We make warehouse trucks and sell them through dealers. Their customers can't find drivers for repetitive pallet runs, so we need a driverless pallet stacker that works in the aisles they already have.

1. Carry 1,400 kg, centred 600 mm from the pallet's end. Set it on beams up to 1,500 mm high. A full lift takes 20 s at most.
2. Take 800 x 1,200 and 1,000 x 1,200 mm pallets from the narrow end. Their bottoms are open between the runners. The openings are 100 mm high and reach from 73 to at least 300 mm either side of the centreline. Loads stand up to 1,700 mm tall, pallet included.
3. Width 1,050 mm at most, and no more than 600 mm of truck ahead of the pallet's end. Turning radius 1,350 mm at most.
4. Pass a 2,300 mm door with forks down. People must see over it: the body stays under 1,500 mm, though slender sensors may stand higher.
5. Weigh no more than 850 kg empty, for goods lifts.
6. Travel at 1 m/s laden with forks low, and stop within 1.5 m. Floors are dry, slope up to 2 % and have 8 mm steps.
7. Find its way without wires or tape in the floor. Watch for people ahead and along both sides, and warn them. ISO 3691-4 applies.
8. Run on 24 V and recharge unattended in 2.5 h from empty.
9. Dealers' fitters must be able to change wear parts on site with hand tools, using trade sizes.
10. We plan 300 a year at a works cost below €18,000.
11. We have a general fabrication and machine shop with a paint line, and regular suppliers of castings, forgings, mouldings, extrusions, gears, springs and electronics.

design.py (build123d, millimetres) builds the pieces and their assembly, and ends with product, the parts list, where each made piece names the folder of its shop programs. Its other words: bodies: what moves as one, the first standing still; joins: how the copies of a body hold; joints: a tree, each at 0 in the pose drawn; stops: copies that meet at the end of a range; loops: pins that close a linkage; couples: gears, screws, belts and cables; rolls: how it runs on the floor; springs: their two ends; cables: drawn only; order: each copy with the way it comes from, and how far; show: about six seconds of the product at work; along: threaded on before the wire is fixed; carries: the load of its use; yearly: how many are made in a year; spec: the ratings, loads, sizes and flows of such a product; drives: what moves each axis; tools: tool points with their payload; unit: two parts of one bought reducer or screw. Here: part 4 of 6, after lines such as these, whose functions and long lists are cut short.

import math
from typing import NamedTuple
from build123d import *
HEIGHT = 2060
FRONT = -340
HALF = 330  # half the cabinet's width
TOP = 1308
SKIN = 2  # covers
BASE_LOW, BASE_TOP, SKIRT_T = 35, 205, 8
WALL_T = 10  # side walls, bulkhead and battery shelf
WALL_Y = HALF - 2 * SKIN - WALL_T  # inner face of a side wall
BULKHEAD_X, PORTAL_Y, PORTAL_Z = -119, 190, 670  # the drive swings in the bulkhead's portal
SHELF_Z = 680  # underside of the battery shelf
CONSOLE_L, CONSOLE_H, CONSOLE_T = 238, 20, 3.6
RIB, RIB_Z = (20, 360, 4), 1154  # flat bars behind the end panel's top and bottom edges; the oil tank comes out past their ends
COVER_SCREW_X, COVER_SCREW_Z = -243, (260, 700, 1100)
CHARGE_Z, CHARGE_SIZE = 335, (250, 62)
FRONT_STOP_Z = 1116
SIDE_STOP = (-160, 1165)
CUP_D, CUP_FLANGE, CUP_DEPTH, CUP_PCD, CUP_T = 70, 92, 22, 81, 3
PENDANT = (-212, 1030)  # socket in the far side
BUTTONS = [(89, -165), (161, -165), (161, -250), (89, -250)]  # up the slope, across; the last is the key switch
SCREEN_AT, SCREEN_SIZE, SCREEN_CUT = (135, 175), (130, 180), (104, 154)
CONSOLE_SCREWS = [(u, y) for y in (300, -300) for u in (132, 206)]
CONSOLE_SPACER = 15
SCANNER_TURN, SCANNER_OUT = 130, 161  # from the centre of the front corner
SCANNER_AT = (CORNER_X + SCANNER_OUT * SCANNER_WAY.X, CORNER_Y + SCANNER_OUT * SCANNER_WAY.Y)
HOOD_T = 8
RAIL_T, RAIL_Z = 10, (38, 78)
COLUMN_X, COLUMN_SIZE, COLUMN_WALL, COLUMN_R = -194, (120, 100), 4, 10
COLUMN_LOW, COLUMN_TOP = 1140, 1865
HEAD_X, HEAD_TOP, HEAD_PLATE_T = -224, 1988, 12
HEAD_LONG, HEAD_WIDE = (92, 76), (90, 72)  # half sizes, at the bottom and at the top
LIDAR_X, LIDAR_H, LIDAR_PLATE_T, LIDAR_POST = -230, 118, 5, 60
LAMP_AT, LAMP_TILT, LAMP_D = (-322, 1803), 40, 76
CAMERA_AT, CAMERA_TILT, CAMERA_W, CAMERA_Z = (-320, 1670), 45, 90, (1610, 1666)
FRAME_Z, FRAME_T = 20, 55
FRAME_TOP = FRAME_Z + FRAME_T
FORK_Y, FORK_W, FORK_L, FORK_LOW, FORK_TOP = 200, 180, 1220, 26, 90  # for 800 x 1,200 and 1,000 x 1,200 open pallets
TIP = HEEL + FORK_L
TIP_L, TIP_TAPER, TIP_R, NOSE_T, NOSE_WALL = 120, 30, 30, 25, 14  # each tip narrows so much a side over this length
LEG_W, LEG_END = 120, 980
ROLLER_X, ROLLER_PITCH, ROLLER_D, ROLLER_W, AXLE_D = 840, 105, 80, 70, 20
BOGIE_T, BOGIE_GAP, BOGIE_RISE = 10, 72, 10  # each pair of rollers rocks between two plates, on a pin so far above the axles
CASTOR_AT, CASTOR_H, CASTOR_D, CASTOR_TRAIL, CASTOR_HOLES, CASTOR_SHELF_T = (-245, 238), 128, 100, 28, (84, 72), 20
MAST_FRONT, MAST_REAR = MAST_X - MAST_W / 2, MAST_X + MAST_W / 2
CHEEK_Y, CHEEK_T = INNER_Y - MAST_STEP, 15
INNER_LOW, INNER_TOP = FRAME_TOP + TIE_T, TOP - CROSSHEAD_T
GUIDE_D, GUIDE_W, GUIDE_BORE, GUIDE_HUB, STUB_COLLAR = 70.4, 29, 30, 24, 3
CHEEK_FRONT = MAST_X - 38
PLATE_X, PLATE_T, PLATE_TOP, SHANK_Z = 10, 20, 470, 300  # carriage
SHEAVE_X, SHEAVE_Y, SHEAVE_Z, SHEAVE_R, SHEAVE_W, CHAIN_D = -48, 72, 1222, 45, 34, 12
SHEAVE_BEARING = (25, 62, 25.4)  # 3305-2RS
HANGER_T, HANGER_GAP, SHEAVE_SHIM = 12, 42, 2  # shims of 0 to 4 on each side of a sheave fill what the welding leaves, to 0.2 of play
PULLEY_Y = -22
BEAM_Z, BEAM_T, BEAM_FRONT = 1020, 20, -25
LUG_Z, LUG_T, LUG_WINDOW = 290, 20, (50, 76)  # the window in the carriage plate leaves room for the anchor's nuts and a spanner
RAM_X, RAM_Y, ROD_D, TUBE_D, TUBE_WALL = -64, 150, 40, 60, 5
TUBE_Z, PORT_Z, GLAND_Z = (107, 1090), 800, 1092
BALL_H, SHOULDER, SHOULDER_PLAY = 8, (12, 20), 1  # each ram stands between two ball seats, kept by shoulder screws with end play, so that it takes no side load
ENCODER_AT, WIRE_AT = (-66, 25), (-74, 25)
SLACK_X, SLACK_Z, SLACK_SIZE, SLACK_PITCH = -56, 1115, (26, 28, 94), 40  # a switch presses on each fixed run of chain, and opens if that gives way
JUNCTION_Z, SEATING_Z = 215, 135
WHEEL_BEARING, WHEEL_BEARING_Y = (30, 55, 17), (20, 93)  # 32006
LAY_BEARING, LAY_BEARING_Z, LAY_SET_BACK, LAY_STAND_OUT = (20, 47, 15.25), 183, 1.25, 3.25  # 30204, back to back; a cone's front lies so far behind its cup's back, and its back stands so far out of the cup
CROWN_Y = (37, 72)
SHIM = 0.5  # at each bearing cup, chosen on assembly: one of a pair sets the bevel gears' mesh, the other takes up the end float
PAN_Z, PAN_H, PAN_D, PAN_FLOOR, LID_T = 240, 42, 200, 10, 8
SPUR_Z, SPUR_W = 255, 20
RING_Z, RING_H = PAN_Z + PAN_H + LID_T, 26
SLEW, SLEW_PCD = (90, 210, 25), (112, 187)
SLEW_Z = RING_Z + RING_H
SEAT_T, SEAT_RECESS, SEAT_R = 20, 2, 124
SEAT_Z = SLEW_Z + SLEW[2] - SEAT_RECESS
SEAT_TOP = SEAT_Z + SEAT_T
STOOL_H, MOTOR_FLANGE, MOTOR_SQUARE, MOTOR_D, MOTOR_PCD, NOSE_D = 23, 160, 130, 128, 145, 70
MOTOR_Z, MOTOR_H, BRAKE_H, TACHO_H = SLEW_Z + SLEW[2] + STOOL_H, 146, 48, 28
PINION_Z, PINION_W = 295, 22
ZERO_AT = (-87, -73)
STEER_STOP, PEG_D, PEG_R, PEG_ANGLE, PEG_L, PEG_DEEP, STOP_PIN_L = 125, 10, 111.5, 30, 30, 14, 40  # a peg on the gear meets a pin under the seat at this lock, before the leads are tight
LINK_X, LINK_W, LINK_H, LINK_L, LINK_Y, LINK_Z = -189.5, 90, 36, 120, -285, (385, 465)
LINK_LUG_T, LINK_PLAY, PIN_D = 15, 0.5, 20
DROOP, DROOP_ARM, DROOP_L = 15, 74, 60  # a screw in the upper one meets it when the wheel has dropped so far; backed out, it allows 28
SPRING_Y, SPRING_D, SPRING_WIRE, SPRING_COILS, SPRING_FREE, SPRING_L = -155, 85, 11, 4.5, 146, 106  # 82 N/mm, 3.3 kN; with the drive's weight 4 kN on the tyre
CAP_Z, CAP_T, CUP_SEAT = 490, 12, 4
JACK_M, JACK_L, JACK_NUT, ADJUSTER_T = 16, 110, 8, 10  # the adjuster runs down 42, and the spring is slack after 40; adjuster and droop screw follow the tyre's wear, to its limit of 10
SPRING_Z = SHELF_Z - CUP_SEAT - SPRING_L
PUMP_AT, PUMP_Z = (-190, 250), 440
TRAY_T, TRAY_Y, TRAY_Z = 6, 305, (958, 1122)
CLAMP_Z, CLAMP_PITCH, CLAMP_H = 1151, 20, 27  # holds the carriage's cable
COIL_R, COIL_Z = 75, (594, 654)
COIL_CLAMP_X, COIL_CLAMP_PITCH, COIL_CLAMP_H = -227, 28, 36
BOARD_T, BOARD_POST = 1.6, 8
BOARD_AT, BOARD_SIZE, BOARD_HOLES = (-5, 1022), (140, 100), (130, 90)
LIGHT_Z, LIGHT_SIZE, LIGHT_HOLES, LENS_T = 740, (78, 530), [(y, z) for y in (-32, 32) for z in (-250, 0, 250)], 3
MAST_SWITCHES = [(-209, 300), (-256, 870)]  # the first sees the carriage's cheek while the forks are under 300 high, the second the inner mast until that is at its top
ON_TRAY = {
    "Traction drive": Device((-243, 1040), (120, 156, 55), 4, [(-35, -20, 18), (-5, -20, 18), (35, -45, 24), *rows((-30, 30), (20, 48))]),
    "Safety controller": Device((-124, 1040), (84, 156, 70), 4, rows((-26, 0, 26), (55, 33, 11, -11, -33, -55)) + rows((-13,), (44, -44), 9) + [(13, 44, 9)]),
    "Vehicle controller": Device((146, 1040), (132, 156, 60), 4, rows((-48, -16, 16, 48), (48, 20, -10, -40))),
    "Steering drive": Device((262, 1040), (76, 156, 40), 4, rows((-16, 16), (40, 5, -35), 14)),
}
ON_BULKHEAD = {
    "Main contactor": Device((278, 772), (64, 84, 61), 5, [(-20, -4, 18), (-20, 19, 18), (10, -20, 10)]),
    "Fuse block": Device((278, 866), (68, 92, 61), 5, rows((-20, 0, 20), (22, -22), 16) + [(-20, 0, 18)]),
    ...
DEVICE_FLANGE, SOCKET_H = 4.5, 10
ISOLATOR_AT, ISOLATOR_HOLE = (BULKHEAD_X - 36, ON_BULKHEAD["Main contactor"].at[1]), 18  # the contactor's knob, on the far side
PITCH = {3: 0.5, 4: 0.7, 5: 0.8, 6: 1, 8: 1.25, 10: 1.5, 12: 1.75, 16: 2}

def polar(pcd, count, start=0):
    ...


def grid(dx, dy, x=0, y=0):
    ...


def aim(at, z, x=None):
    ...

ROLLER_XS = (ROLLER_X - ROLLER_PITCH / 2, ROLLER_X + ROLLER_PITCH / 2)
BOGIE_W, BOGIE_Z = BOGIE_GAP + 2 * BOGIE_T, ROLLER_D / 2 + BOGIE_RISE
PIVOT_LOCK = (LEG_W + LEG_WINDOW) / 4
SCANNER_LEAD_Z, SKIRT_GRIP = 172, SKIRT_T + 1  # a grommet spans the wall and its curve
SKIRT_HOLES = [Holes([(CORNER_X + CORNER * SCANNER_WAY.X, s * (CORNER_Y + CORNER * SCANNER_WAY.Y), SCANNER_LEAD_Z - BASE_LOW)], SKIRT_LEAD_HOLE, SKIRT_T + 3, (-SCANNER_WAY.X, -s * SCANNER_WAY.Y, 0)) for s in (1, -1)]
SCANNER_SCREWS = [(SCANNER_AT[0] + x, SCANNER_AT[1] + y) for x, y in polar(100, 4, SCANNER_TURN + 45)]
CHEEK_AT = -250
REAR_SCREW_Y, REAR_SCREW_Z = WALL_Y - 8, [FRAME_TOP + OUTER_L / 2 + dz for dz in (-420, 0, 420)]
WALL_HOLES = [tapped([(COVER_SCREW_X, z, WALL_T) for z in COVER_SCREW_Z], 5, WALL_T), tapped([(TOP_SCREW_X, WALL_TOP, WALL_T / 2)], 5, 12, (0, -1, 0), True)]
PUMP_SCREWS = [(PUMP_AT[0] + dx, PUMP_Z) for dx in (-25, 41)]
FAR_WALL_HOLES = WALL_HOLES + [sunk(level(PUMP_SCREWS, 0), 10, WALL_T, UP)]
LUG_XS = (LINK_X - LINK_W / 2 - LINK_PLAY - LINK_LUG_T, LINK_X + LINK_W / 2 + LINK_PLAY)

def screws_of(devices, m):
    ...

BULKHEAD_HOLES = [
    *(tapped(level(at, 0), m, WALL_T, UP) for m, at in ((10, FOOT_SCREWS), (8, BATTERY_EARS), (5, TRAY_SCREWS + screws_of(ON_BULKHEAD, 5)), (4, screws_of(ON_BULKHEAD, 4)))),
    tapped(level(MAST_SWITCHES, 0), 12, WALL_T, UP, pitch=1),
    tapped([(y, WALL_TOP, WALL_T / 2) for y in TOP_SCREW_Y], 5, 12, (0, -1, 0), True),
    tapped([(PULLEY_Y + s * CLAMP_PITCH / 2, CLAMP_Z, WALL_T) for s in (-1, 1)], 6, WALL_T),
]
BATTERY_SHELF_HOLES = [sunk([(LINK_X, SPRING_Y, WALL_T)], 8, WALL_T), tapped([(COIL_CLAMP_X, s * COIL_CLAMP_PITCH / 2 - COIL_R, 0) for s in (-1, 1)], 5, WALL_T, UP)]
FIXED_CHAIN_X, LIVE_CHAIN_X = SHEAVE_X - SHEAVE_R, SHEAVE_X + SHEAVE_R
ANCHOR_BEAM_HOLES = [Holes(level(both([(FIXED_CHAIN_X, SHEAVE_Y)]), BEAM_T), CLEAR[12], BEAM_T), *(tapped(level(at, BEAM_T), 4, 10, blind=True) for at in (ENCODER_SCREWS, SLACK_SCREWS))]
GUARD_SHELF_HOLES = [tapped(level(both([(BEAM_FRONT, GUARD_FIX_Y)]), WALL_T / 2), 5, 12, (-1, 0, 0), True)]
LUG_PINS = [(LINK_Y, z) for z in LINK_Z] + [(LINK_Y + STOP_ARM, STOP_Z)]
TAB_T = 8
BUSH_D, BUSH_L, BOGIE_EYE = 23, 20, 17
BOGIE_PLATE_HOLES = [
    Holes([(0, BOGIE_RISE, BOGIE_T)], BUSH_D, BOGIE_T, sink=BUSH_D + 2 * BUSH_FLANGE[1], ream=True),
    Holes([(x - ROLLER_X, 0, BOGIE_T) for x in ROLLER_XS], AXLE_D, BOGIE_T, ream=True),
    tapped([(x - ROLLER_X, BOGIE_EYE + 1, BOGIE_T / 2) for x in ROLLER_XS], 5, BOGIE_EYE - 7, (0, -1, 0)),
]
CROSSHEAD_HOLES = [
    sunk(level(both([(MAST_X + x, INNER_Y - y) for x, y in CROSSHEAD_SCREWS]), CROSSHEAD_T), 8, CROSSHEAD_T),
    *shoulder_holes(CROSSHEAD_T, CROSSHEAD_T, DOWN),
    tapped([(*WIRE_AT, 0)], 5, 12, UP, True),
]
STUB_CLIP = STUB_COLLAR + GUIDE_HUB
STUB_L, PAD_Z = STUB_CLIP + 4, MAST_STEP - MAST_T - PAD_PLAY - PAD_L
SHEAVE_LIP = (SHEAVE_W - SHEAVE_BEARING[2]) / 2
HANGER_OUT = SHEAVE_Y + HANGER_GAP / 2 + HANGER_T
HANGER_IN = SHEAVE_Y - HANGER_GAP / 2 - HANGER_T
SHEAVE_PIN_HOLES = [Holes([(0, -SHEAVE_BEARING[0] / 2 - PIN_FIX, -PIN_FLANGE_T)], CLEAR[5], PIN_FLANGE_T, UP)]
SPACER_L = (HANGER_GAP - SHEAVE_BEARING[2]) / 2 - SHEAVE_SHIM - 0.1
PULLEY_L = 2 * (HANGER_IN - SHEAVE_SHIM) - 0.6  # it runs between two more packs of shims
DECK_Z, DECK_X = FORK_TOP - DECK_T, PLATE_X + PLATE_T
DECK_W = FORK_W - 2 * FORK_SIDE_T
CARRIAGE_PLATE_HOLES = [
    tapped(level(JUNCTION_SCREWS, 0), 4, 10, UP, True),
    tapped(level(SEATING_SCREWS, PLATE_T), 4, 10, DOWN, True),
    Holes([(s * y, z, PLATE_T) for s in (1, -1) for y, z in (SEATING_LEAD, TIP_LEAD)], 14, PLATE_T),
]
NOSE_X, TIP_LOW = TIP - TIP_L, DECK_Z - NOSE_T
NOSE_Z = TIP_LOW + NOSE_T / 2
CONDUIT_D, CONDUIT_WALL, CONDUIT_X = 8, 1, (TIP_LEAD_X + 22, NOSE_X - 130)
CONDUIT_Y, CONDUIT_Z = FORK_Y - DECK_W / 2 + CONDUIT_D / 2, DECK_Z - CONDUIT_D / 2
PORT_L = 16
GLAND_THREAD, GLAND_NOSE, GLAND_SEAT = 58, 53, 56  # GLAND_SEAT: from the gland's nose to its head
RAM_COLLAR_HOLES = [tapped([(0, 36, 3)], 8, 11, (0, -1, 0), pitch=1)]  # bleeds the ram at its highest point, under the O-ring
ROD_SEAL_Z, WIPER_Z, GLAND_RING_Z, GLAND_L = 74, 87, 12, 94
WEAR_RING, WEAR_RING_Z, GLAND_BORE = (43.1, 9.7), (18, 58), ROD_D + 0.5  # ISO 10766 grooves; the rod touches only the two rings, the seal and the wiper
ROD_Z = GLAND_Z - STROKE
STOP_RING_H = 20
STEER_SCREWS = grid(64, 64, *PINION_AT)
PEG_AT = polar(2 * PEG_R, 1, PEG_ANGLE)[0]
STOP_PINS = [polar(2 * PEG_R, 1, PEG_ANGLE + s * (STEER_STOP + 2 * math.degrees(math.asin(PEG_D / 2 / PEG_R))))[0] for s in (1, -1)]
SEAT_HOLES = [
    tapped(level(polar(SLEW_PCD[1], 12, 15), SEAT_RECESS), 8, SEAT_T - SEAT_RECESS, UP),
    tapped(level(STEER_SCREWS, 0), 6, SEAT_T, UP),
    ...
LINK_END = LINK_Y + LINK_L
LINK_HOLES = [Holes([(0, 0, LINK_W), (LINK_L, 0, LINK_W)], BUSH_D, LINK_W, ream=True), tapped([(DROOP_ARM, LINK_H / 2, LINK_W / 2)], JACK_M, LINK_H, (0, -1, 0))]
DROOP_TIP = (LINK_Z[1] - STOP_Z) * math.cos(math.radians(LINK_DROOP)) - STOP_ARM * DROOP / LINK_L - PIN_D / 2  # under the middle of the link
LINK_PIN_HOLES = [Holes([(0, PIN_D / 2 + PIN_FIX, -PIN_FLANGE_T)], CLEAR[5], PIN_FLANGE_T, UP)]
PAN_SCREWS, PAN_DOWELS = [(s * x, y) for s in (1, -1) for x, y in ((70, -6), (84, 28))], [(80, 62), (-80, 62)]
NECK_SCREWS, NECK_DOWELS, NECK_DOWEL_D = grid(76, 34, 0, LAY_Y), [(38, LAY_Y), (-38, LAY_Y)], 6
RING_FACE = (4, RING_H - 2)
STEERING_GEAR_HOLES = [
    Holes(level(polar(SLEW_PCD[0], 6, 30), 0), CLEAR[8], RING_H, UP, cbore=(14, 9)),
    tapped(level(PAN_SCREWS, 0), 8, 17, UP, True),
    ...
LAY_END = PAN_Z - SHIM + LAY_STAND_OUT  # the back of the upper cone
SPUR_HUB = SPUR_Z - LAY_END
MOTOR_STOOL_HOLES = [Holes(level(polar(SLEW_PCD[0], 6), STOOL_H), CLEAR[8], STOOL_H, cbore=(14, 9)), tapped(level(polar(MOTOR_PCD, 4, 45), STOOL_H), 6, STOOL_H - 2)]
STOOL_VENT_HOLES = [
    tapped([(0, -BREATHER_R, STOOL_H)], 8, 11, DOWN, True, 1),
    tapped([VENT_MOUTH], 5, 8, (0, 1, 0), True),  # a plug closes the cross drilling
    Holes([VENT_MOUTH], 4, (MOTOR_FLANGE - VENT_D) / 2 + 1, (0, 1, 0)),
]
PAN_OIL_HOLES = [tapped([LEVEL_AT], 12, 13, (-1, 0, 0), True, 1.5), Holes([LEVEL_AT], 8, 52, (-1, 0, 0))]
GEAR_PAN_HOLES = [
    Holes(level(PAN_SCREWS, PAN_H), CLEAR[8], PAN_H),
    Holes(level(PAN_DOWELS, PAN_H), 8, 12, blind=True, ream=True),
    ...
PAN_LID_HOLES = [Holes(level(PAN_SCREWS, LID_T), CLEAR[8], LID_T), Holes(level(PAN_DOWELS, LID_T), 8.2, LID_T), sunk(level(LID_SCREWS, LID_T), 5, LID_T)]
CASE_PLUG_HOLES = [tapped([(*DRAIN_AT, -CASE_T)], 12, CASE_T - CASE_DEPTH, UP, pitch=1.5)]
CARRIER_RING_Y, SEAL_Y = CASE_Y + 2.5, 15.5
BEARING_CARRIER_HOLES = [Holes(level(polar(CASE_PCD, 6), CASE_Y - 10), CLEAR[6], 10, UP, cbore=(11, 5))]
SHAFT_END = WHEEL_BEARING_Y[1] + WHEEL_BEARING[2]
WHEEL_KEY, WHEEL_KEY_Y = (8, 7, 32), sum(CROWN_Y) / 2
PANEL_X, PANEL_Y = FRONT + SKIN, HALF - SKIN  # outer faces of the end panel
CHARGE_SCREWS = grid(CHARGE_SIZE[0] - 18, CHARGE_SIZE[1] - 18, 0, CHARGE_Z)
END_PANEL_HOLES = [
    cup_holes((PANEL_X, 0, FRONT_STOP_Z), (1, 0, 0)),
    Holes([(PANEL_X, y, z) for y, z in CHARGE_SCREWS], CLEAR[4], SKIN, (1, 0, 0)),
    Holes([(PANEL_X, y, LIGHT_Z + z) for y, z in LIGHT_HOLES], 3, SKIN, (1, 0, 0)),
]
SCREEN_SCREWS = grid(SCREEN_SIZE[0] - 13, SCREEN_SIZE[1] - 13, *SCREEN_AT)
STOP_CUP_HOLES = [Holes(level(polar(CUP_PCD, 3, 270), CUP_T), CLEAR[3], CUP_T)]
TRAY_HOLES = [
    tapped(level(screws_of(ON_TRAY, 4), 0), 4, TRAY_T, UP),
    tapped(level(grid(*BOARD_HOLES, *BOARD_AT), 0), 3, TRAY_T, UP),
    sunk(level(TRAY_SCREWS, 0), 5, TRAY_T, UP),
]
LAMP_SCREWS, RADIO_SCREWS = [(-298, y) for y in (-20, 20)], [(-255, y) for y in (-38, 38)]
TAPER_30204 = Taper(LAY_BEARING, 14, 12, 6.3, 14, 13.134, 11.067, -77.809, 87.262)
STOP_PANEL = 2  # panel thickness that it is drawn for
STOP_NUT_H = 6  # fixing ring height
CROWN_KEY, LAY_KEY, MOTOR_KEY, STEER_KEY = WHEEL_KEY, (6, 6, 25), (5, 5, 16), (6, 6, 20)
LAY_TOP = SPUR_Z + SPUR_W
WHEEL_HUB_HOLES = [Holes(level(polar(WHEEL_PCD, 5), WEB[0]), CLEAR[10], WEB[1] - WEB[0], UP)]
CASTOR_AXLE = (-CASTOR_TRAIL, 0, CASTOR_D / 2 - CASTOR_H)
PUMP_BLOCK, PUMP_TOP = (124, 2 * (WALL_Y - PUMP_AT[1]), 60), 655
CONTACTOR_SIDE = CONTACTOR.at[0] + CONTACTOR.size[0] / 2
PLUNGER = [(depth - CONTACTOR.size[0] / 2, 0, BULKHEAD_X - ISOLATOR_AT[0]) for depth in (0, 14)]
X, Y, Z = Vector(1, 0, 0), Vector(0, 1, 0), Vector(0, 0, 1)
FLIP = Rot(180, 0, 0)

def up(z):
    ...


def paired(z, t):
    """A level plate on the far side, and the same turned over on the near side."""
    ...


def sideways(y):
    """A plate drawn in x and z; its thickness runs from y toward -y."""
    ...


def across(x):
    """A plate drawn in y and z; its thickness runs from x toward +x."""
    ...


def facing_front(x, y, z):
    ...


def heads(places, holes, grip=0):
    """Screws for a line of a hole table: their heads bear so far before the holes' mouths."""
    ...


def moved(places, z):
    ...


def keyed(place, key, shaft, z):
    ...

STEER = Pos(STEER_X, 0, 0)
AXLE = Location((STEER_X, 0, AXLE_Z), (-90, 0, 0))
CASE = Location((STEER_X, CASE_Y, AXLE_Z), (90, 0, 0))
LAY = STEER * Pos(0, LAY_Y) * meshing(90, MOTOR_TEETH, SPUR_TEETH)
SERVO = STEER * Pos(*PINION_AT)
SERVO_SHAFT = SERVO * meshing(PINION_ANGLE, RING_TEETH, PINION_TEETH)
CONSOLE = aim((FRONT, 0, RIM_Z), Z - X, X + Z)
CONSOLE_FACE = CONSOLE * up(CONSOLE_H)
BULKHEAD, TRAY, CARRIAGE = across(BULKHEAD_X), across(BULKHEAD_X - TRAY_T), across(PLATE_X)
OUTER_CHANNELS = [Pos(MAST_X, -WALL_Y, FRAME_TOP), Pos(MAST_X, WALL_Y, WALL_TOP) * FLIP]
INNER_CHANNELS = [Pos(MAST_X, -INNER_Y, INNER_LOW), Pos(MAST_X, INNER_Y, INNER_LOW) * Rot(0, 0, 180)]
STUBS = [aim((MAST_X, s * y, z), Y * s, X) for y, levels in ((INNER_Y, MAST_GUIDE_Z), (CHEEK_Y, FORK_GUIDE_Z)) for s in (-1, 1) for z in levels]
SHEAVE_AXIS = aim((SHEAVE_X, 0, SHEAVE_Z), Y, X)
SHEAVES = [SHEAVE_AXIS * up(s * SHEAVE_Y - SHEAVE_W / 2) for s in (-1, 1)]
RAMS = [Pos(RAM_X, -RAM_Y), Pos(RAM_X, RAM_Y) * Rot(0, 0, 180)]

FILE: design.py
RAM_PORTS = [ram * aim((0, TUBE_D / 2, PORT_Z), Y, -X) for ram in RAMS]
GLANDS = moved(RAMS, GLAND_Z)
BALL_SEATS = [*moved(RAMS, FRAME_TOP), *(ram * up(INNER_TOP) * FLIP for ram in RAMS)]
ROLLERS = [aim((x, s * FORK_Y, ROLLER_D / 2), Y * s, X) for s in (-1, 1) for x in ROLLER_XS]
BOGIES = [aim((ROLLER_X, s * FORK_Y, BOGIE_Z), Y * s, X) for s in (-1, 1)]
BOGIE_PLATES = [Pos(ROLLER_X, s * FORK_Y, ROLLER_D / 2) * Rot(0, 0, turn) * sideways(-BOGIE_GAP / 2) for s in (-1, 1) for turn in (0, 180)]
JACK = Pos(LINK_X, SPRING_Y)
CASTORS = [Pos(CASTOR_AT[0], s * CASTOR_AT[1], CASTOR_H) * Rot(0, 0, 180) for s in (-1, 1)]
LINKS = [aim((LINK_X - LINK_W / 2, LINK_Y, z), X, Y) for z in LINK_Z]
LINK_PINS = [aim((LUG_XS[0], y, z), X, Y) for y, z in LUG_PINS + [(LINK_END, z) for z in LINK_Z]]
ANCHORS = [Pos(x, s * SHEAVE_Y, z) for x, z in ((FIXED_CHAIN_X, BEAM_Z + BEAM_T), (LIVE_CHAIN_X, LUG_Z + LUG_T)) for s in (-1, 1)]
WHEEL_BEARINGS = [AXLE * up(WHEEL_BEARING_Y[0]), AXLE * up(SHAFT_END) * FLIP]
LAY_BEARINGS = [LAY * up(LAY_BEARING_Z + LAY_BEARING[2]) * FLIP, LAY * up(LAY_END - LAY_BEARING[2])]
PUMP = Pos(*PUMP_AT)
SCANNERS = [Pos(SCANNER_AT[0], s * SCANNER_AT[1], BASE_TOP - HOOD_T) * Rot(0, 0, s * SCANNER_TURN) for s in (-1, 1)]
CUPS = [facing_front(PANEL_X, 0, FRONT_STOP_Z), *(aim((SIDE_STOP[0], s * HALF, SIDE_STOP[1]), Y * s, X * -s) for s in (-1, 1))]
STOPS = moved(CUPS, 1 - CUP_DEPTH)
PANEL_BUTTONS = [CONSOLE_FACE * Pos(*at) for at in BUTTONS]
SCREEN = CONSOLE_FACE * Pos(*SCREEN_AT)
CHARGER = facing_front(PANEL_X, 0, CHARGE_Z)
LENS = across(PANEL_X + SKIN) * Pos(0, LIGHT_Z)
LIGHT_STUDS = [LENS * Pos(y, z, -SKIN) for y, z in LIGHT_HOLES]
LIGHT_BOARD = facing_front(PANEL_X + SKIN + LENS_T + BOARD_POST + BOARD_T, 0, LIGHT_Z)
OUTPUT_BOARD = facing_front(BULKHEAD_X - TRAY_T - BOARD_POST, *BOARD_AT)
BOARD_POSTS = [OUTPUT_BOARD * Pos(u, v, -BOARD_POST) for u, v in grid(*BOARD_HOLES)]
DEVICES = {name: (device, facing_front(BULKHEAD_X - TRAY_T * (name in ON_TRAY), *device.at)) for name, device in (ON_TRAY | ON_BULKHEAD).items()}
SWITCHES = [facing_front(x, *at) for x, at in zip((CHEEK_FRONT - 2.5, MAST_FRONT - 2), MAST_SWITCHES)]
SLACK_SWITCHES = [Pos(SLACK_X, s * SHEAVE_Y, BEAM_Z + BEAM_T) for s in (-1, 1)]
ZERO_SWITCH = STEER * Pos(*ZERO_AT, RING_Z + RING_FACE[1] + 1)
ENCODER = Pos(*ENCODER_AT, BEAM_Z + BEAM_T)
JUNCTION = facing_front(PLATE_X, PULLEY_Y, JUNCTION_Z)
SEATINGS = [across(DECK_X) * Pos(s * FORK_Y, SEATING_Z) for s in (-1, 1)]
TIP_SENSOR_L = 45
TIP_SENSORS = [facing_front(TIP - 4, s * FORK_Y, NOSE_Z) for s in (-1, 1)]
COLUMN = Pos(COLUMN_X, 0, COLUMN_LOW)
HEAD_DECK = COLUMN_TOP + HEAD_PLATE_T
LIDAR = Pos(LIDAR_X, 0, HEIGHT - LIDAR_H)
RADIO = Pos(RADIO_SCREWS[0][0], 0, HEAD_DECK)
LAMP = Pos(LAMP_AT[0], 0, LAMP_AT[1]) * Rot(0, -90 - LAMP_TILT, 0)
CAMERA = Pos(CAMERA_AT[0], 0, CAMERA_AT[1]) * Rot(0, -90 - CAMERA_TILT, 0)
HEAD_END_X = HEAD_LONG[0] - 5.5
PENDANT_SOCKET = aim((PENDANT[0], HALF, PENDANT[1]), Y)

PIECES, PLACES = {}, {}

S235, S355, C45, ALLOY, CASE_STEEL, DC01, IRON, ALUMINIUM = ("mild steel S235", "structural steel S355", "steel C45", "alloy steel 42CrMo4", "case-hardening steel 16MnCr5", "steel DC01", "cast iron", "aluminium 6061-T6")
BLACK, BLUE, BRIGHT, ZINC, DARK, GREY = "#1b1c1e paint", "#1668c8 paint", "ground steel", "zinc steel", "black plastic", "grey plastic"


def made(name, material, finish, places, **more):
    PIECES[name], PLACES[name] = {"folder": name.lower().replace(" ", "_"), "material": material, "finish": finish, **more}, places


def bought(name, sold_as, places, material=None, finish=None, grams=None, **more):
    facts = {"material": material, "finish": finish, "grams": grams, **more}
    PIECES[name], PLACES[name] = {"bought": sold_as, **{k: v for k, v in facts.items() if v}}, places


def thread(d, a, b, male=False, pitch=0):
    return {"male": male, "d": d, "pitch": pitch or PITCH[d], "from": list(a), "to": list(b)}


def thread_z(d, z0, z1, male=False, pitch=0, at=((0, 0),)):
    return [thread(d, (*p, z0), (*p, z1), male, pitch) for p in at]


# chassis
made("Base frame", S355, BLACK, [up(FRAME_Z)])
made("Skirt", S235, BLACK, [up(BASE_LOW)])
made("Outer channel", S355, BLACK, OUTER_CHANNELS)
made("Castor shelf", S355, BLACK, paired(CASTOR_H, CASTOR_SHELF_T))
made("Near wall", S355, BLACK, [sideways(-WALL_Y)])
made("Far wall", S355, BLACK, [sideways(WALL_Y + WALL_T)])
made("Bulkhead", S355, BLACK, [BULKHEAD])
made("Battery shelf", S355, BLACK, [up(SHELF_Z)])
made("Anchor beam", S355, BLACK, [up(BEAM_Z)])
made("Guard shelf", S235, BLACK, [up(PORTAL_Z)])
made("Link lug", S355, BLACK, [across(x) for x in LUG_XS])
made("Console tab", S235, BLACK, [CONSOLE * place for place in paired(CONSOLE_H - CONSOLE_T - CONSOLE_SPACER - TAB_T, TAB_T)])
made("Scanner hood", S235, BLACK, paired(BASE_TOP - HOOD_T, HOOD_T))
made("Hood cheek", S235, BLACK, [across(CHEEK_AT), aim((CHEEK_AT + HOOD_T, 0, 0), -X, -Y)])
made("Side rail", S235, BLACK, [place for z in RAIL_Z for place in paired(z, RAIL_T)])
made("Roller axle", ALLOY, "blackened steel", moved(ROLLERS, -LEG_W / 2))
LOAD_ROLLER, CASTOR = "load roller 80 x 70, polyurethane on steel, two 6204 bearings, 700 kg", "heavy swivel castor, 100 x 40 polyurethane, 128 high, 400 kg"
bought("Load roller", LOAD_ROLLER, ROLLERS, "polyurethane on steel", "#3a2c26 plastic", 1350)
bought("Roller sleeve", LOAD_ROLLER, ROLLERS, "steel", BRIGHT, 180)
made("Bogie plate", S355, ZINC, BOGIE_PLATES)
bought("Bogie bush", "flanged composite bush 20 x 23 x 11.5, flange 30", [place * Pos(0, BOGIE_RISE, BOGIE_T) for place in BOGIE_PLATES], "steel with bronze and PTFE lining", "tin-plated steel", 12)
bought("Axle screw", "ISO4026 M5x8", heads(BOGIE_PLATES, BOGIE_PLATE_HOLES[2], AXLE_D / 2 + 8 - BOGIE_EYE - 1))
made("Bogie pin", ALLOY, "blackened steel", moved(BOGIES, -LEG_W / 2))
bought("Bogie screw", "ISO4026 M6x16", [Pos(ROLLER_X, s * (FORK_Y + PIVOT_LOCK), BOGIE_Z + PIN_D / 2 - 1 + 16) for s in (-1, 1)])
bought("Castor plate", CASTOR, CASTORS, "steel", ZINC, 700)
bought("Castor fork", CASTOR, CASTORS, "steel", ZINC, 750)
bought("Castor wheel", CASTOR, [place * aim(CASTOR_AXLE, Y) for place in CASTORS], "polyurethane on iron", "#3a2c26 plastic", 1100)
bought("Castor screw", "ISO4762 M8x25", [place * Pos(x, y, -6) * FLIP for place in CASTORS for x, y in grid(*CASTOR_HOLES)])

# inner mast, carriage and forks
made("Inner channel", S355, BLACK, INNER_CHANNELS)
made("Mast tie", S355, BLACK, [up(FRAME_TOP)])
made("Crosshead", S355, BLACK, [up(INNER_TOP)])
made("Sheave hanger", S355, BLACK, [Pos(SHEAVE_X, 0, SHEAVE_Z) * sideways(y) for y in (HANGER_T - HANGER_OUT, -HANGER_IN, HANGER_IN + HANGER_T, HANGER_OUT)])
made("Roller stub", S355, BRIGHT, STUBS)
made("Thrust pad", "phosphor bronze", "bronze", moved(STUBS, PAD_Z))
MAST_ROLLER, SHEAVE_BALLS = "mast roller bearing 30 x 70.4 x 29, sealed, static 74 kN", "double-row ball bearing 3305-2RS, 25 x 62 x 25.4"
bought("Guide inner ring", MAST_ROLLER, moved(STUBS, STUB_COLLAR), "bearing steel", BRIGHT, 130)
bought("Guide roller", MAST_ROLLER, moved(STUBS, STUB_COLLAR), "bearing steel", BRIGHT, 510)
bought("Guide circlip", "shaft circlip DIN 471 30 x 1.5, groove 28.6 x 1.6", moved(STUBS, STUB_CLIP + 0.05), "spring steel", "blackened steel", 3.2, flexible=True)
bought("Pad screw", "ISO4026 M10x25", [stub * up(PAD_Z - 25) * FLIP for stub in STUBS])  # with a polyamide locking patch, DIN 267-28
bought("Crosshead screw", "ISO10642 M8x40", heads([up(INNER_TOP)], CROSSHEAD_HOLES[0]))
made("Sheave", C45, "blackened steel", SHEAVES)
bought("Sheave inner ring", SHEAVE_BALLS, moved(SHEAVES, SHEAVE_LIP), "bearing steel", BRIGHT, 100)
bought("Sheave outer ring", SHEAVE_BALLS, moved(SHEAVES, SHEAVE_LIP), "bearing steel", BRIGHT, 250)
bought("Sheave circlip", "bore circlip DIN 472 62 x 2, groove 65 x 2.15", moved(SHEAVES, SHEAVE_W - SHEAVE_LIP + 0.05), "spring steel", "blackened steel", 11, flexible=True)
made("Sheave spacer", C45, ZINC, [SHEAVE_AXIS * up(s * SHEAVE_Y + dy) for s in (-1, 1) for dy in (-SHEAVE_BEARING[2] / 2 - SPACER_L, SHEAVE_BEARING[2] / 2)])
bought("Sheave shim", "pack of steel shim rings DIN 988 25 x 35 x 2, made up in steps of 0.1",
       [p for k, spacer in enumerate(PLACES["Sheave spacer"]) for p in moved([spacer], SPACER_L if k % 2 else -SHEAVE_SHIM)] + [SHEAVE_AXIS * up(y) for y in (-HANGER_IN, HANGER_IN - SHEAVE_SHIM)], "steel", BRIGHT, 7)
made("Sheave pin", ALLOY, "blackened steel", [SHEAVE_AXIS * up(-HANGER_OUT)])
bought("Sheave pin screw", "ISO4762 M5x12", heads(PLACES["Sheave pin"], SHEAVE_PIN_HOLES[0]))
made("Cable pulley", "acetal (POM)", "white plastic", [SHEAVE_AXIS * up(-PULLEY_L / 2)])
made("Carriage plate", S355, BLACK, [CARRIAGE])
made("Carriage cheek", S355, BLACK, [sideways(CHEEK_T - CHEEK_Y), sideways(CHEEK_Y)])
made("Chain lug", S355, BLACK, [Pos(0, s * SHEAVE_Y, LUG_Z) for s in (-1, 1)])
made("Fork side", S355, BLACK, [sideways(s * FORK_Y + dy) for s in (-1, 1) for dy in (-DECK_W / 2, FORK_W / 2)])
made("Fork deck", S355, BLACK, [Pos(0, s * FORK_Y, DECK_Z) for s in (-1, 1)])
made("Fork nose", S355, BLACK, [Pos(0, s * FORK_Y, TIP_LOW) for s in (-1, 1)], threads=[thread(12, (TIP, 0, NOSE_T / 2), (TIP - NOSE_WALL, 0, NOSE_T / 2), False, 1)])
made("Fork conduit", S235, BLACK, [aim((CONDUIT_X[0], s * CONDUIT_Y, CONDUIT_Z), X) for s in (-1, 1)])
bought("Chain anchor", "anchor bolt M12 for leaf chain LH0844", ANCHORS, "alloy steel", ZINC, 110, threads=thread_z(12, -40, 20, True))
bought("Anchor nut", "ISO4032 M12", [place * up(-BEAM_T) * FLIP for place in ANCHORS])
bought("Anchor lock nut", "ISO4035 M12", ANCHORS)

# rams and power pack
made("Ram tube", S355, BLACK, moved(RAMS, TUBE_Z[0]))
made("Ram foot", S355, BLACK, moved(RAMS, FRAME_TOP + BALL_H))
made("Ram port", S355, BLACK, RAM_PORTS)
made("Ram collar", S355, BLACK, GLANDS, threads=thread_z(GLAND_THREAD, 31, GLAND_SEAT, False, 1.5))
made("Ram gland", IRON, "blackened steel", GLANDS, threads=thread_z(GLAND_THREAD, 33, GLAND_SEAT - 4, True, 1.5))
made("Ram rod", "hardened shaft steel", "chrome", moved(RAMS, ROD_Z))
made("Stop ring", IRON, BRIGHT, moved(RAMS, ROD_Z - STOP_RING_H))
bought("Stop ring screw", "ISO4762 M12x40", [ram * up(ROD_Z - STOP_RING_H) * FLIP for ram in RAMS])
bought("Ball seat", "conical seat DIN 6319 D 14.2, hardened", BALL_SEATS, CASE_STEEL, "blackened steel", 11)
bought("Ball washer", "spherical washer DIN 6319 C 13, hardened", BALL_SEATS, CASE_STEEL, "blackened steel", 8)
for name, seats in (("Ram foot screw", BALL_SEATS[:2]), ("Rod screw", BALL_SEATS[2:])):
    bought(name, "shoulder screw ISO 7379 12 x 20, thread M10", [seat * up(BALL_H - SHOULDER[1]) * FLIP for seat in seats], "alloy steel", "blackened steel", 42, threads=thread_z(10, -SHOULDER[1] - 16, -SHOULDER[1], True))
bought("Wear ring", "split rod guide ring 40 x 43.1 x 9.5, filled acetal", [g * up(z + 0.1) for g in GLANDS for z in WEAR_RING_Z], "acetal (POM)", DARK, 3, flexible=True)
bought("Rod seal", "hydraulic rod seal 40 x 50 x 7, polyurethane u-cup, 400 bar", [g * up(ROD_SEAL_Z + 8) * FLIP for g in GLANDS], "polyurethane rubber", "blue rubber", 5)
bought("Rod wiper", "rod wiper 40 x 50 x 7/10, NBR in a steel case", moved(GLANDS, WIPER_Z), "rubber NBR", "black rubber", 12)
bought("Gland ring", "ORING 49x2.5", moved(GLANDS, GLAND_RING_Z + 1.7), "rubber NBR")
bought("Burst valve", "hose burst valve with swivel elbow M14 x 1.5, 250 bar", moved(RAM_PORTS, PORT_L), "steel", ZINC, 170, threads=thread_z(14, -12, 0, True, 1.5))
bought("Bleed valve", "bleed valve, taper thread M8 x 1, 400 bar", heads(GLANDS, RAM_COLLAR_HOLES[0]), "steel", ZINC, 10, threads=thread_z(8, -8, 0, True, 1))
PACK = "hydraulic pump unit with motor, 24 V 2.2 kW, 7.5 l/min, 14 MPa"  # sold with its tank, filter and contactor, and its check, lowering and relief valves
bought("Pump block", PACK, [PUMP], "aluminium", "aluminium", 3600, threads=[thread(10, (x - PUMP_AT[0], PUMP_BLOCK[1] / 2, z), (x - PUMP_AT[0], PUMP_BLOCK[1] / 2 - 26, z)) for x, z in PUMP_SCREWS])
bought("Pump motor", PACK, [PUMP], "steel", BLACK, 9500)
bought("Oil tank", PACK, [PUMP], "HDPE", "white plastic", 4300)
bought("Pump screw", "ISO10642 M10x30", heads(PLACES["Far wall"], FAR_WALL_HOLES[-1]))

# suspension
made("Drive seat", S355, BLACK, [STEER * up(SEAT_Z)], threads=thread_z(8, 0, SEAT_T, False, 1, [ZERO_AT]))
made("Seat lug", S355, BLACK, [across(x) for x in LUG_XS])
made("Spring cap", S355, BLACK, [Pos(LINK_X, SPRING_Y, CAP_Z)])
made("Link", S355, ZINC, LINKS)
bought("Link bush", "wrapped composite bush 20 x 23 x 20", [link * Pos(x, 0, z) for link in LINKS for z in (0, LINK_W - BUSH_L) for x in (0, LINK_L)], "steel with bronze and PTFE lining", "tin-plated steel", 15)
made("Link pin", ALLOY, "blackened steel", LINK_PINS)
bought("Link pin screw", "ISO4762 M5x12", heads(LINK_PINS, LINK_PIN_HOLES[0]))
bought("Droop screw", f"ISO4026 M{JACK_M}x{DROOP_L}", heads(LINKS[1:], LINK_HOLES[1], DROOP_L - DROOP_TIP - LINK_H / 2))
bought("Droop nut", f"ISO4035 M{JACK_M}", heads(LINKS[1:], LINK_HOLES[1]))
made("Spring seat", C45, ZINC, [JACK * up(SHELF_Z) * FLIP])
made("Spring adjuster", C45, ZINC, [JACK * up(SPRING_Z)])
bought("Jack stud", "ROD M16x110", [JACK * up(CAP_Z + JACK_L)])
bought("Jack nut", "ISO4035 M16", [JACK * up(CAP_Z + CAP_T), JACK * up(SPRING_Z - ADJUSTER_T - JACK_NUT)])
made("Drive spring", "spring steel", "red paint", [JACK * up(SPRING_Z)])
bought("Spring seat screw", "ISO10642 M8x30", heads([up(SHELF_Z)], BATTERY_SHELF_HOLES[0]))

# steering
SLEWING, STEER_DRIVE = "bolted crossed roller bearing 90 x 210 x 25, static 76.8 kN", "servo motor 24 V 400 W with two-channel absolute safety encoder and planetary gearbox 35:1"
bought("Slewing outer", SLEWING, [STEER * up(SLEW_Z)], "bearing steel", BRIGHT, 3041)
bought("Slewing inner", SLEWING, [STEER * up(SLEW_Z)], "bearing steel", BRIGHT, 1859, threads=thread_z(8, 0, SLEW[2], at=polar(SLEW_PCD[0], 12)))
bought("Slewing screw", "ISO4762 M8x30", heads(PLACES["Drive seat"], SEAT_HOLES[0], SLEW[2] - 8.6))
made("Steering gear", ALLOY, "blackened steel", [STEER * up(RING_Z)])
bought("Steering gear screw", "ISO4762 M8x30", heads(PLACES["Steering gear"], STEERING_GEAR_HOLES[0], -9))
bought("Steering peg", "slotted spring pin ISO 8752 10 x 30, heavy duty", [STEER * Pos(*PEG_AT, RING_Z + RING_FACE[1] - PEG_DEEP)], "spring steel", "blackened steel", 11)
bought("Steering stop", "slotted spring pin ISO 8752 10 x 40, heavy duty", [STEER * Pos(*at, SEAT_TOP - STOP_PIN_L) for at in STOP_PINS], "spring steel", "blackened steel", 15)
bought("Steering gearbox", STEER_DRIVE, [SERVO], "steel", ZINC, 1700)
bought("Steering output", STEER_DRIVE, [SERVO_SHAFT], "steel", BRIGHT, 800)
bought("Steering stator", STEER_DRIVE, [SERVO], "aluminium", BLACK, 950)
bought("Steering rotor", STEER_DRIVE, [SERVO], "steel", BRIGHT, 400)
bought("Steering encoder", STEER_DRIVE, [SERVO], "PA6", DARK, 120)
bought("Steering motor screw", "ISO4762 M6x25", [STEER * Pos(x, y, SEAT_TOP + 10) for x, y in STEER_SCREWS])
made("Steering pinion", CASE_STEEL, BRIGHT, [SERVO_SHAFT * up(PINION_Z)])
bought("Steering key", "parallel key DIN6885 A 6 x 6 x 20, 42CrMo4", [keyed(SERVO_SHAFT, STEER_KEY, 20, PINION_Z + PINION_W / 2)], ALLOY, BRIGHT, 5)
bought("Steering circlip", "shaft circlip DIN 471 20 x 1.2, groove 19 x 1.3", [SERVO_SHAFT * up(PINION_Z - 1.25)], "spring steel", "blackened steel", 1.3, flexible=True)
bought("Zero switch", "inductive switch M8 x 1, 24 V", [ZERO_SWITCH], "brass", "nickel", 20, threads=thread_z(8, 0, 54, True, 1))
bought("Zero switch nut", "ISO4035 M8x1", [STEER * Pos(*ZERO_AT, SEAT_TOP)])

# traction
TRACTION = "servo motor 24 V 1.5 kW, 6 N m, 2400 rpm, with shaft seal, 12 N m spring brake and two-channel safety encoder"
BEVELS, WHEEL_TAPER, LAY_TAPER = "spiral bevel reducer gear set 7:42, module 3", "taper roller bearing 32006, 30 x 55 x 17", "taper roller bearing 30204, 20 x 47 x 15.25"
made("Motor stool", ALUMINIUM, "aluminium", [STEER * up(MOTOR_Z - STOOL_H)])
bought("Stool screw", "ISO4762 M8x30", heads(PLACES["Motor stool"], MOTOR_STOOL_HOLES[0], -9))
bought("Traction stator", TRACTION, [STEER], "aluminium and iron", BLACK, 8200)
bought("Traction rotor", TRACTION, [STEER], "steel", BRIGHT, 3400)
bought("Brake coil", TRACTION, [STEER], "steel", ZINC, 2340)
bought("Brake disc", TRACTION, [STEER], "aluminium with linings", DARK, 255)
bought("Traction encoder", TRACTION, [STEER], "aluminium", DARK, 150)
bought("Traction motor screw", "ISO4762 M6x25", heads(PLACES["Motor stool"], MOTOR_STOOL_HOLES[1], 12))
made("Motor pinion", CASE_STEEL, BRIGHT, [STEER * up(SPUR_Z)])
bought("Motor key", "parallel key DIN6885 A 5 x 5 x 16, steel C45", [keyed(STEER, MOTOR_KEY, 16, SPUR_Z + PINION_W / 2)], C45, BRIGHT, 3)
bought("Motor circlip", "shaft circlip DIN 471 16 x 1, groove 15.2 x 1.1", [STEER * up(SPUR_Z - 1.05)], "spring steel", "blackened steel", 0.7, flexible=True)
made("Gear pan", C45, BLACK, [STEER * up(PAN_Z)])
made("Pan lid", S235, ZINC, [STEER * up(PAN_Z + PAN_H)])
bought("Lid screw", "ISO10642 M5x16", heads(PLACES["Pan lid"], PAN_LID_HOLES[2]))
bought("Pan screw", "ISO4762 M8x65", [STEER * Pos(x, y, PAN_Z) * FLIP for x, y in PAN_SCREWS])
bought("Pan dowel", "ISO2338 8x30", [STEER * Pos(x, y, PAN_Z + PAN_H - 11) for x, y in PAN_DOWELS])
bought("Neck screw", "ISO10642 M10x30", heads(PLACES["Gear pan"], GEAR_PAN_HOLES[3]))
bought("Neck dowel", "ISO2338 6x20", [STEER * Pos(x, y, PAN_Z - 11) for x, y in NECK_DOWELS])
made("Gear case", IRON, BLACK, [CASE])
bought("Oil plug", "oil plug DIN906, taper thread M12 x 1.5", heads([CASE], CASE_PLUG_HOLES[0]) + heads(PLACES["Gear pan"], PAN_OIL_HOLES[0]), S235, ZINC, 7, threads=thread_z(12, -10, 0, True, 1.5))
bought("Breather", "gearbox breather, taper thread M8 x 1", heads(PLACES["Motor stool"], STOOL_VENT_HOLES[0]), "brass", "brass", 9, threads=thread_z(8, -8, 0, True, 1))
bought("Vent plug", "ISO4026 M5x5", heads(PLACES["Motor stool"], STOOL_VENT_HOLES[1]))
made("Spur wheel", CASE_STEEL, BRIGHT, [LAY * up(SPUR_Z - SPUR_HUB)])
bought("Bevel pinion", BEVELS, [LAY], CASE_STEEL, BRIGHT, 300, threads=thread_z(20, LAY_TOP, LAY_TOP + 6, True, 1))
bought("Lay key", "parallel key DIN6885 A 6 x 6 x 25, steel C45", [keyed(LAY, LAY_KEY, LAY_BEARING[0], LAY_TOP - 17)], C45, BRIGHT, 7)
bought("Lay nut", "shaft nut KM4, M20 x 1", [LAY * up(LAY_TOP)], "steel", "blackened steel", 19, threads=thread_z(20, 0, 6, False, 1))
bought("Lay cup", LAY_TAPER, LAY_BEARINGS, "bearing steel", BRIGHT, 40)
bought("Lay cone", LAY_TAPER, LAY_BEARINGS, "bearing steel", BRIGHT, 80)
bought("Lay shim", "steel shim 43 x 47 x 0.5, from a set in steps of 0.05", moved(LAY_BEARINGS, TAPER_30204.cup), "steel", BRIGHT, 1.1)
made("Lay spacer", C45, BRIGHT, [LAY * up(LAY_BEARING_Z + LAY_BEARING[2] - LAY_SET_BACK)])
made("Cup spacer", C45, BRIGHT, [LAY * up(LAY_BEARING_Z + LAY_BEARING[2])])
made("Bearing carrier", IRON, BLACK, [AXLE])
bought("Carrier ring", "ORING 130x2.5", [AXLE * up(CARRIER_RING_Y + 1.7)], "rubber NBR")
bought("Carrier screw", "ISO4762 M6x16", heads([AXLE], BEARING_CARRIER_HOLES[0], -5))
bought("Hub seal", "rotary shaft seal 35 x 52 x 7, type A, nbr", [AXLE * up(SEAL_Y - 7)], "rubber NBR", "black rubber", 18)
bought("Wheel cup", WHEEL_TAPER, WHEEL_BEARINGS, "bearing steel", BRIGHT, 56)
bought("Wheel cone", WHEEL_TAPER, WHEEL_BEARINGS, "bearing steel", BRIGHT, 114)
bought("Wheel shim", "steel shim 47 x 55 x 0.5, from a set in steps of 0.05", moved(WHEEL_BEARINGS, -SHIM), "steel", BRIGHT, 2.5)
made("Wheel shaft", ALLOY, BRIGHT, [AXLE], threads=thread_z(25, SHAFT_END, SHAFT_END + 8.5, True, 1.5))
bought("Crown wheel", BEVELS, [AXLE], CASE_STEEL, BRIGHT, 1050)
bought("Crown key", "parallel key DIN6885 A 8 x 7 x 32, 42CrMo4", [keyed(AXLE, WHEEL_KEY, WHEEL_BEARING[0], WHEEL_KEY_Y)], ALLOY, BRIGHT, 13)
made("Crown spacer", C45, BRIGHT, [AXLE * up(CROWN_Y[1])])
bought("Wheel nut", "shaft nut KM5, M25 x 1.5", [AXLE * up(SHAFT_END)], "steel", "blackened steel", 25, threads=thread_z(25, 0, 7, False, 1.5))
WHEEL = "drive wheel 230 x 70, polyurethane bonded on a cast-iron centre, 1120 kg"
bought("Wheel hub", WHEEL, [AXLE], IRON, ZINC, 5000)
bought("Drive tyre", WHEEL, [AXLE], "polyurethane", "#3a2c26 plastic", 1350)
bought("Wheel screw", "ISO4762 M10x25", heads([AXLE], WHEEL_HUB_HOLES[0]))

# supply and controls
bought("Battery", "lithium iron phosphate battery 24 V 210 Ah, 300 A (450 A for 30 s), with management board, protection, fuses, thermistors, enable input, charge switch, handles and lifting eyes", [Location()], "steel case", "#44484d paint", 60000)
bought("Battery screw", "ISO4762 M8x12", heads([BULKHEAD], BULKHEAD_HOLES[1], 4))
made("Electrics tray", ALUMINIUM, "aluminium", [TRAY])
bought("Tray screw", "ISO10642 M5x16", heads([TRAY], TRAY_HOLES[2]))
for name, sold_as, finish, grams in (
    ("Traction drive", "servo drive 24 V, 80 A rated, 200 A peak, CAN, precharge, safe torque off", "aluminium", 1500),
    ("Steering drive", "servo drive 24 V, 25 A rated, 60 A peak, CAN, precharge, safe torque off", "aluminium", 600),
    ("Safety controller", "safety controller 24 V, two channels, with speed, ramp and position monitor, contactor outputs and a safe brake output of 2 A", "yellow plastic", 600),
    ("Vehicle controller", "vehicle controller 24 V 30 W, 2 CAN, 4 Ethernet, 20 inputs, 18 outputs", "#30343a paint", 1400),
    ("Fuse block", "fuse block with minus bar, main fuse 250 A, fuses 160 A, 150 A and 30 A", DARK, 450),
    ("Converter", "isolated DC converter 24 V to 24 V 240 W", "aluminium", 500),
    ("Network switch", "Ethernet switch 24 V, 8 ports with power", GREY, 400),
    ("Speaker", "warning speaker 24 V 5 W", DARK, 200),
    ("Tilt sensor", "two-axis safety tilt sensor 24 V, two channels", "aluminium", 120),
):
    bought(name, sold_as, [DEVICES[name][1]], "aluminium", finish, grams)
DISCONNECT = "DC contactor 24 V 250 A (500 A for 30 s) with manual emergency disconnect"
bought("Main contactor", DISCONNECT, [DEVICES["Main contactor"][1]], "aluminium", DARK, 850, threads=[thread(8, *PLUNGER)])
bought("Isolator knob", "red knob with stem M8, for the contactor's disconnect", [aim((ISOLATOR_AT[0], CONTACTOR_SIDE, ISOLATOR_AT[1]), Y)], "PA6", "red plastic", 45, threads=thread_z(8, -11, 0, True))
bought("Tray device screw", "ISO4762 M4x10", heads([TRAY], TRAY_HOLES[0], DEVICE_FLANGE))
bought("Power device screw", "ISO4762 M5x12", [facing_front(BULKHEAD_X - DEVICE_FLANGE, *at) for at in screws_of(ON_BULKHEAD, 5)])
bought("Small device screw", "ISO4762 M4x10", heads([BULKHEAD], BULKHEAD_HOLES[3], DEVICE_FLANGE))
made("Output board", "FR4", "green", [OUTPUT_BOARD])
bought("Board post", "hexagon standoff M3 x 8, male-female, brass", BOARD_POSTS, "brass", "brass", 1.7, threads=thread_z(3, -5, 0, True) + thread_z(3, 1.5, BOARD_POST))
bought("Board screw", "ISO4762 M3x6", moved(BOARD_POSTS, BOARD_POST + BOARD_T))
bought("Mast switch", "inductive safety switch M12 x 1, 24 V, two channels", SWITCHES, "brass", "nickel", 30, threads=thread_z(12, 0, 39, True, 1))
bought("Mast switch nut", "ISO4035 M12x1", [facing_front(BULKHEAD_X, *at) for at in MAST_SWITCHES])
bought("Height encoder", "draw-wire safety encoder 1 m, 24 V, two channels", [ENCODER], "aluminium", DARK, 300)
bought("Encoder screw", "ISO4762 M4x10", heads([up(BEAM_Z)], ANCHOR_BEAM_HOLES[1], 4))
SLACK = "slack-chain safety switch with sprung plunger, 24 V, two channels"
bought("Slack switch", SLACK, SLACK_SWITCHES, "zinc alloy", "yellow paint", 180)
bought("Slack plunger", SLACK, [place * aim((-SLACK_SIZE[0] / 2 - 6, 0, SLACK_Z - BEAM_Z - BEAM_T), -X, Y) for place in SLACK_SWITCHES], "steel", BRIGHT, 25)
bought("Slack switch screw", "ISO4762 M4x10", heads([up(BEAM_Z)], ANCHOR_BEAM_HOLES[2], 4))
bought("Wire end", "draw-wire end stud M5", [Pos(*WIRE_AT, INNER_TOP)], "steel", ZINC, 6, threads=thread_z(5, 0, 9, True))
bought("Cable clamp", "cable clamp DIN 3015, polypropylene, for 8 mm", [across(BULKHEAD_X + WALL_T) * Pos(PULLEY_Y, CLAMP_Z)], "PP", DARK, 28)
bought("Cable clamp screw", "ISO4762 M6x35", heads([BULKHEAD], BULKHEAD_HOLES[6], CLAMP_H))
bought("Coil clamp", "split cable cleat, polyamide, for one lead of 14 mm and three of 6", [Pos(COIL_CLAMP_X, -COIL_R, SHELF_Z)], "PA6", DARK, 20)
bought("Coil clamp screw", "ISO4762 M5x45", heads([up(SHELF_Z)], BATTERY_SHELF_HOLES[1], COIL_CLAMP_H))
bought("Junction box", "sensor junction box 24 V, 4 ports", [JUNCTION], "PA6", DARK, 150)
SEATING = "pallet seating switch with sprung paddle, 24 V"
bought("Seating switch", SEATING, SEATINGS, "PA6", DARK, 130)
bought("Seating paddle", SEATING, SEATINGS, "steel", BLACK, 110)
bought("Carriage device screw", "ISO4762 M4x10", heads([CARRIAGE], CARRIAGE_PLATE_HOLES[0], 4) + heads([CARRIAGE], CARRIAGE_PLATE_HOLES[1], 4))

bought("Tip sensor", "photoelectric sensor M12 x 1, 24 V, with fixed lead", TIP_SENSORS, "brass", "nickel", 30, threads=thread_z(12, 0, TIP_SENSOR_L - 6, True, 1))
bought("Tip sensor nut", "sensor nut M12 x 1, 17 across flats", [facing_front(TIP - NOSE_WALL, s * FORK_Y, NOSE_Z) for s in (-1, 1)], "brass", "nickel", 4, threads=thread_z(12, 0, 4, False, 1))
SCANNER = "safety laser scanner 24 V 4 W, 275 degrees, with fixed lead and M12 plug"
bought("Scanner body", SCANNER, SCANNERS, "aluminium", BLACK, 800, threads=thread_z(5, 0, -12, at=polar(100, 4, 45)))
bought("Scanner optic", SCANNER, SCANNERS, "PC", DARK, 250)
bought("Skirt grommet", "slit cable grommet, rubber, for a 25 mm hole in an 8 mm wall, bore 8", [p for holes in SKIRT_HOLES for p in heads([up(BASE_LOW)], holes, -SKIRT_GRIP)], "rubber EPDM", "black rubber", 9)
bought("Scanner screw", "ISO10642 M5x16", [Pos(x, s * y, BASE_TOP) for s in (-1, 1) for x, y in SCANNER_SCREWS])

# covers and what they carry
made("End panel", DC01, BLACK, [Location()])
made("Panel rib", S235, BLACK, [Pos(PANEL_X + SKIN, 0, RIB_Z), aim((FRONT + SKIRT_T, 0, BASE_TOP), -X, Z)])
made("Near cover", DC01, BLUE, [Location()])
made("Far cover", DC01, BLUE, [Location()])
made("Top cover", DC01, BLUE, [sideways(0)])
made("Drive guard", DC01, BLACK, [Location()])
bought("Guard screw", "ISO7380 M5x12", heads([up(PORTAL_Z)], GUARD_SHELF_HOLES[0], SKIN))
made("Console", "ABS V0", "#4a4c50 plastic", [CONSOLE])
bought("Cover screw", "ISO7380 M5x12", [aim((COVER_SCREW_X, s * HALF, z), Y * s) for s in (-1, 1) for z in COVER_SCREW_Z] + [aim((0, s * REAR_SCREW_Y, z), X) for s in (-1, 1) for z in REAR_SCREW_Z], finish=BLUE)
bought("Top cover screw", "ISO7380 M5x12", heads([BULKHEAD], BULKHEAD_HOLES[5], SKIN) + heads(PLACES["Near wall"] + PLACES["Far wall"], WALL_HOLES[1], SKIN), finish=BLUE)
bought("Safety edge", "self-adhesive safety edge 20 x 14, EPDM, two channels, made up as a U", [up(TOP)], "rubber EPDM", "black rubber", 170)
bought("Console spacer", "round spacer M5 x 15, bore 5.3, outside 10, nylon", [CONSOLE_FACE * Pos(u, y, -CONSOLE_T - CONSOLE_SPACER) for u, y in CONSOLE_SCREWS], "pa6", "white plastic", 1)
bought("Console screw", "ISO7380 M5x25", [CONSOLE_FACE * Pos(*at) for at in CONSOLE_SCREWS], finish="blackened steel")
made("Stop cup", "acetal (POM)", "#e2bd2a plastic", CUPS)
bought("Cup screw", "ISO7380 M3x10", heads(CUPS, STOP_CUP_HOLES[0]))
bought("Cup nut", "ISO10511 M3", [place * up(-CUP_T - SKIN) * FLIP for place in PLACES["Cup screw"]])
STOP, PUSH, KEY_SWITCH = "emergency stop button 22 mm, 40 mm head, twist release, 2 NC", "industrial push button 22 mm, momentary, flush, 1 NO, lit 24 V", "keylock switch 22 mm, 24 V, 2 positions, maintained, 2 NO"
for name, sold_as, places, panel, barrel, nut in (("Stop", STOP, STOPS, 3, (-13, -0.5), STOP_NUT_H), ("Button", PUSH, PANEL_BUTTONS[:3], CONSOLE_T, (-14, -1), 5), ("Key", KEY_SWITCH, PANEL_BUTTONS[3:], CONSOLE_T, (-16, -2), 5)):
    bought(f"{name} barrel", sold_as, places, "pa6", DARK, 12, threads=thread_z(22, *barrel, True, 1.5))
    bought(f"{name} nut", sold_as, moved(places, STOP_PANEL - panel), "pa6", GREY, 3, threads=thread_z(22, -STOP_PANEL - nut, -STOP_PANEL, False, 1.5))
    bought(f"{name} contacts", sold_as, places, "pa6", GREY, 28)
bought("Stop head", STOP, STOPS, "pa6", "red plastic", 14)
bought("Button cap", PUSH, PANEL_BUTTONS[:3], "pc", DARK, 3)
bought("Key lock", KEY_SWITCH, PANEL_BUTTONS[3:], "zinc alloy", DARK, 24)
TOUCH = "touch screen 7 inch, 24 V 6 W, Ethernet"
bought("Screen case", TOUCH, [SCREEN], "PC", DARK, 450, threads=thread_z(4, 0, 7.5, at=[(u - SCREEN_AT[0], y - SCREEN_AT[1]) for u, y in SCREEN_SCREWS]))
bought("Screen glass", TOUCH, [SCREEN], "glass", "#59606b plastic", 40)
bought("Screen screw", "ISO4762 M4x10", [CONSOLE_FACE * Pos(u, y, -CONSOLE_T) * FLIP for u, y in SCREEN_SCREWS])
CHARGING = "charging contact unit 24 V 100 A"
bought("Charge block", CHARGING, [CHARGER], "PA6-GF30", "#55585c plastic", 200)
bought("Plus strip", CHARGING, [CHARGER * Pos(0, 16, 6)], "copper", "nickel", 130)
bought("Minus strip", CHARGING, [CHARGER * Pos(0, -16, 6)], "copper", "nickel", 130)
bought("Charge screw", "ISO7380 M4x14", heads([Location()], END_PANEL_HOLES[1], 6), finish="blackened steel")
bought("Charge nut", "ISO10511 M4", [aim((PANEL_X + SKIN, y, z), X) for y, z in CHARGE_SCREWS])
made("Light lens", "acrylic", "#f4f6ff plastic", [LENS])
made("Light board", "FR4", "white", [LIGHT_BOARD])
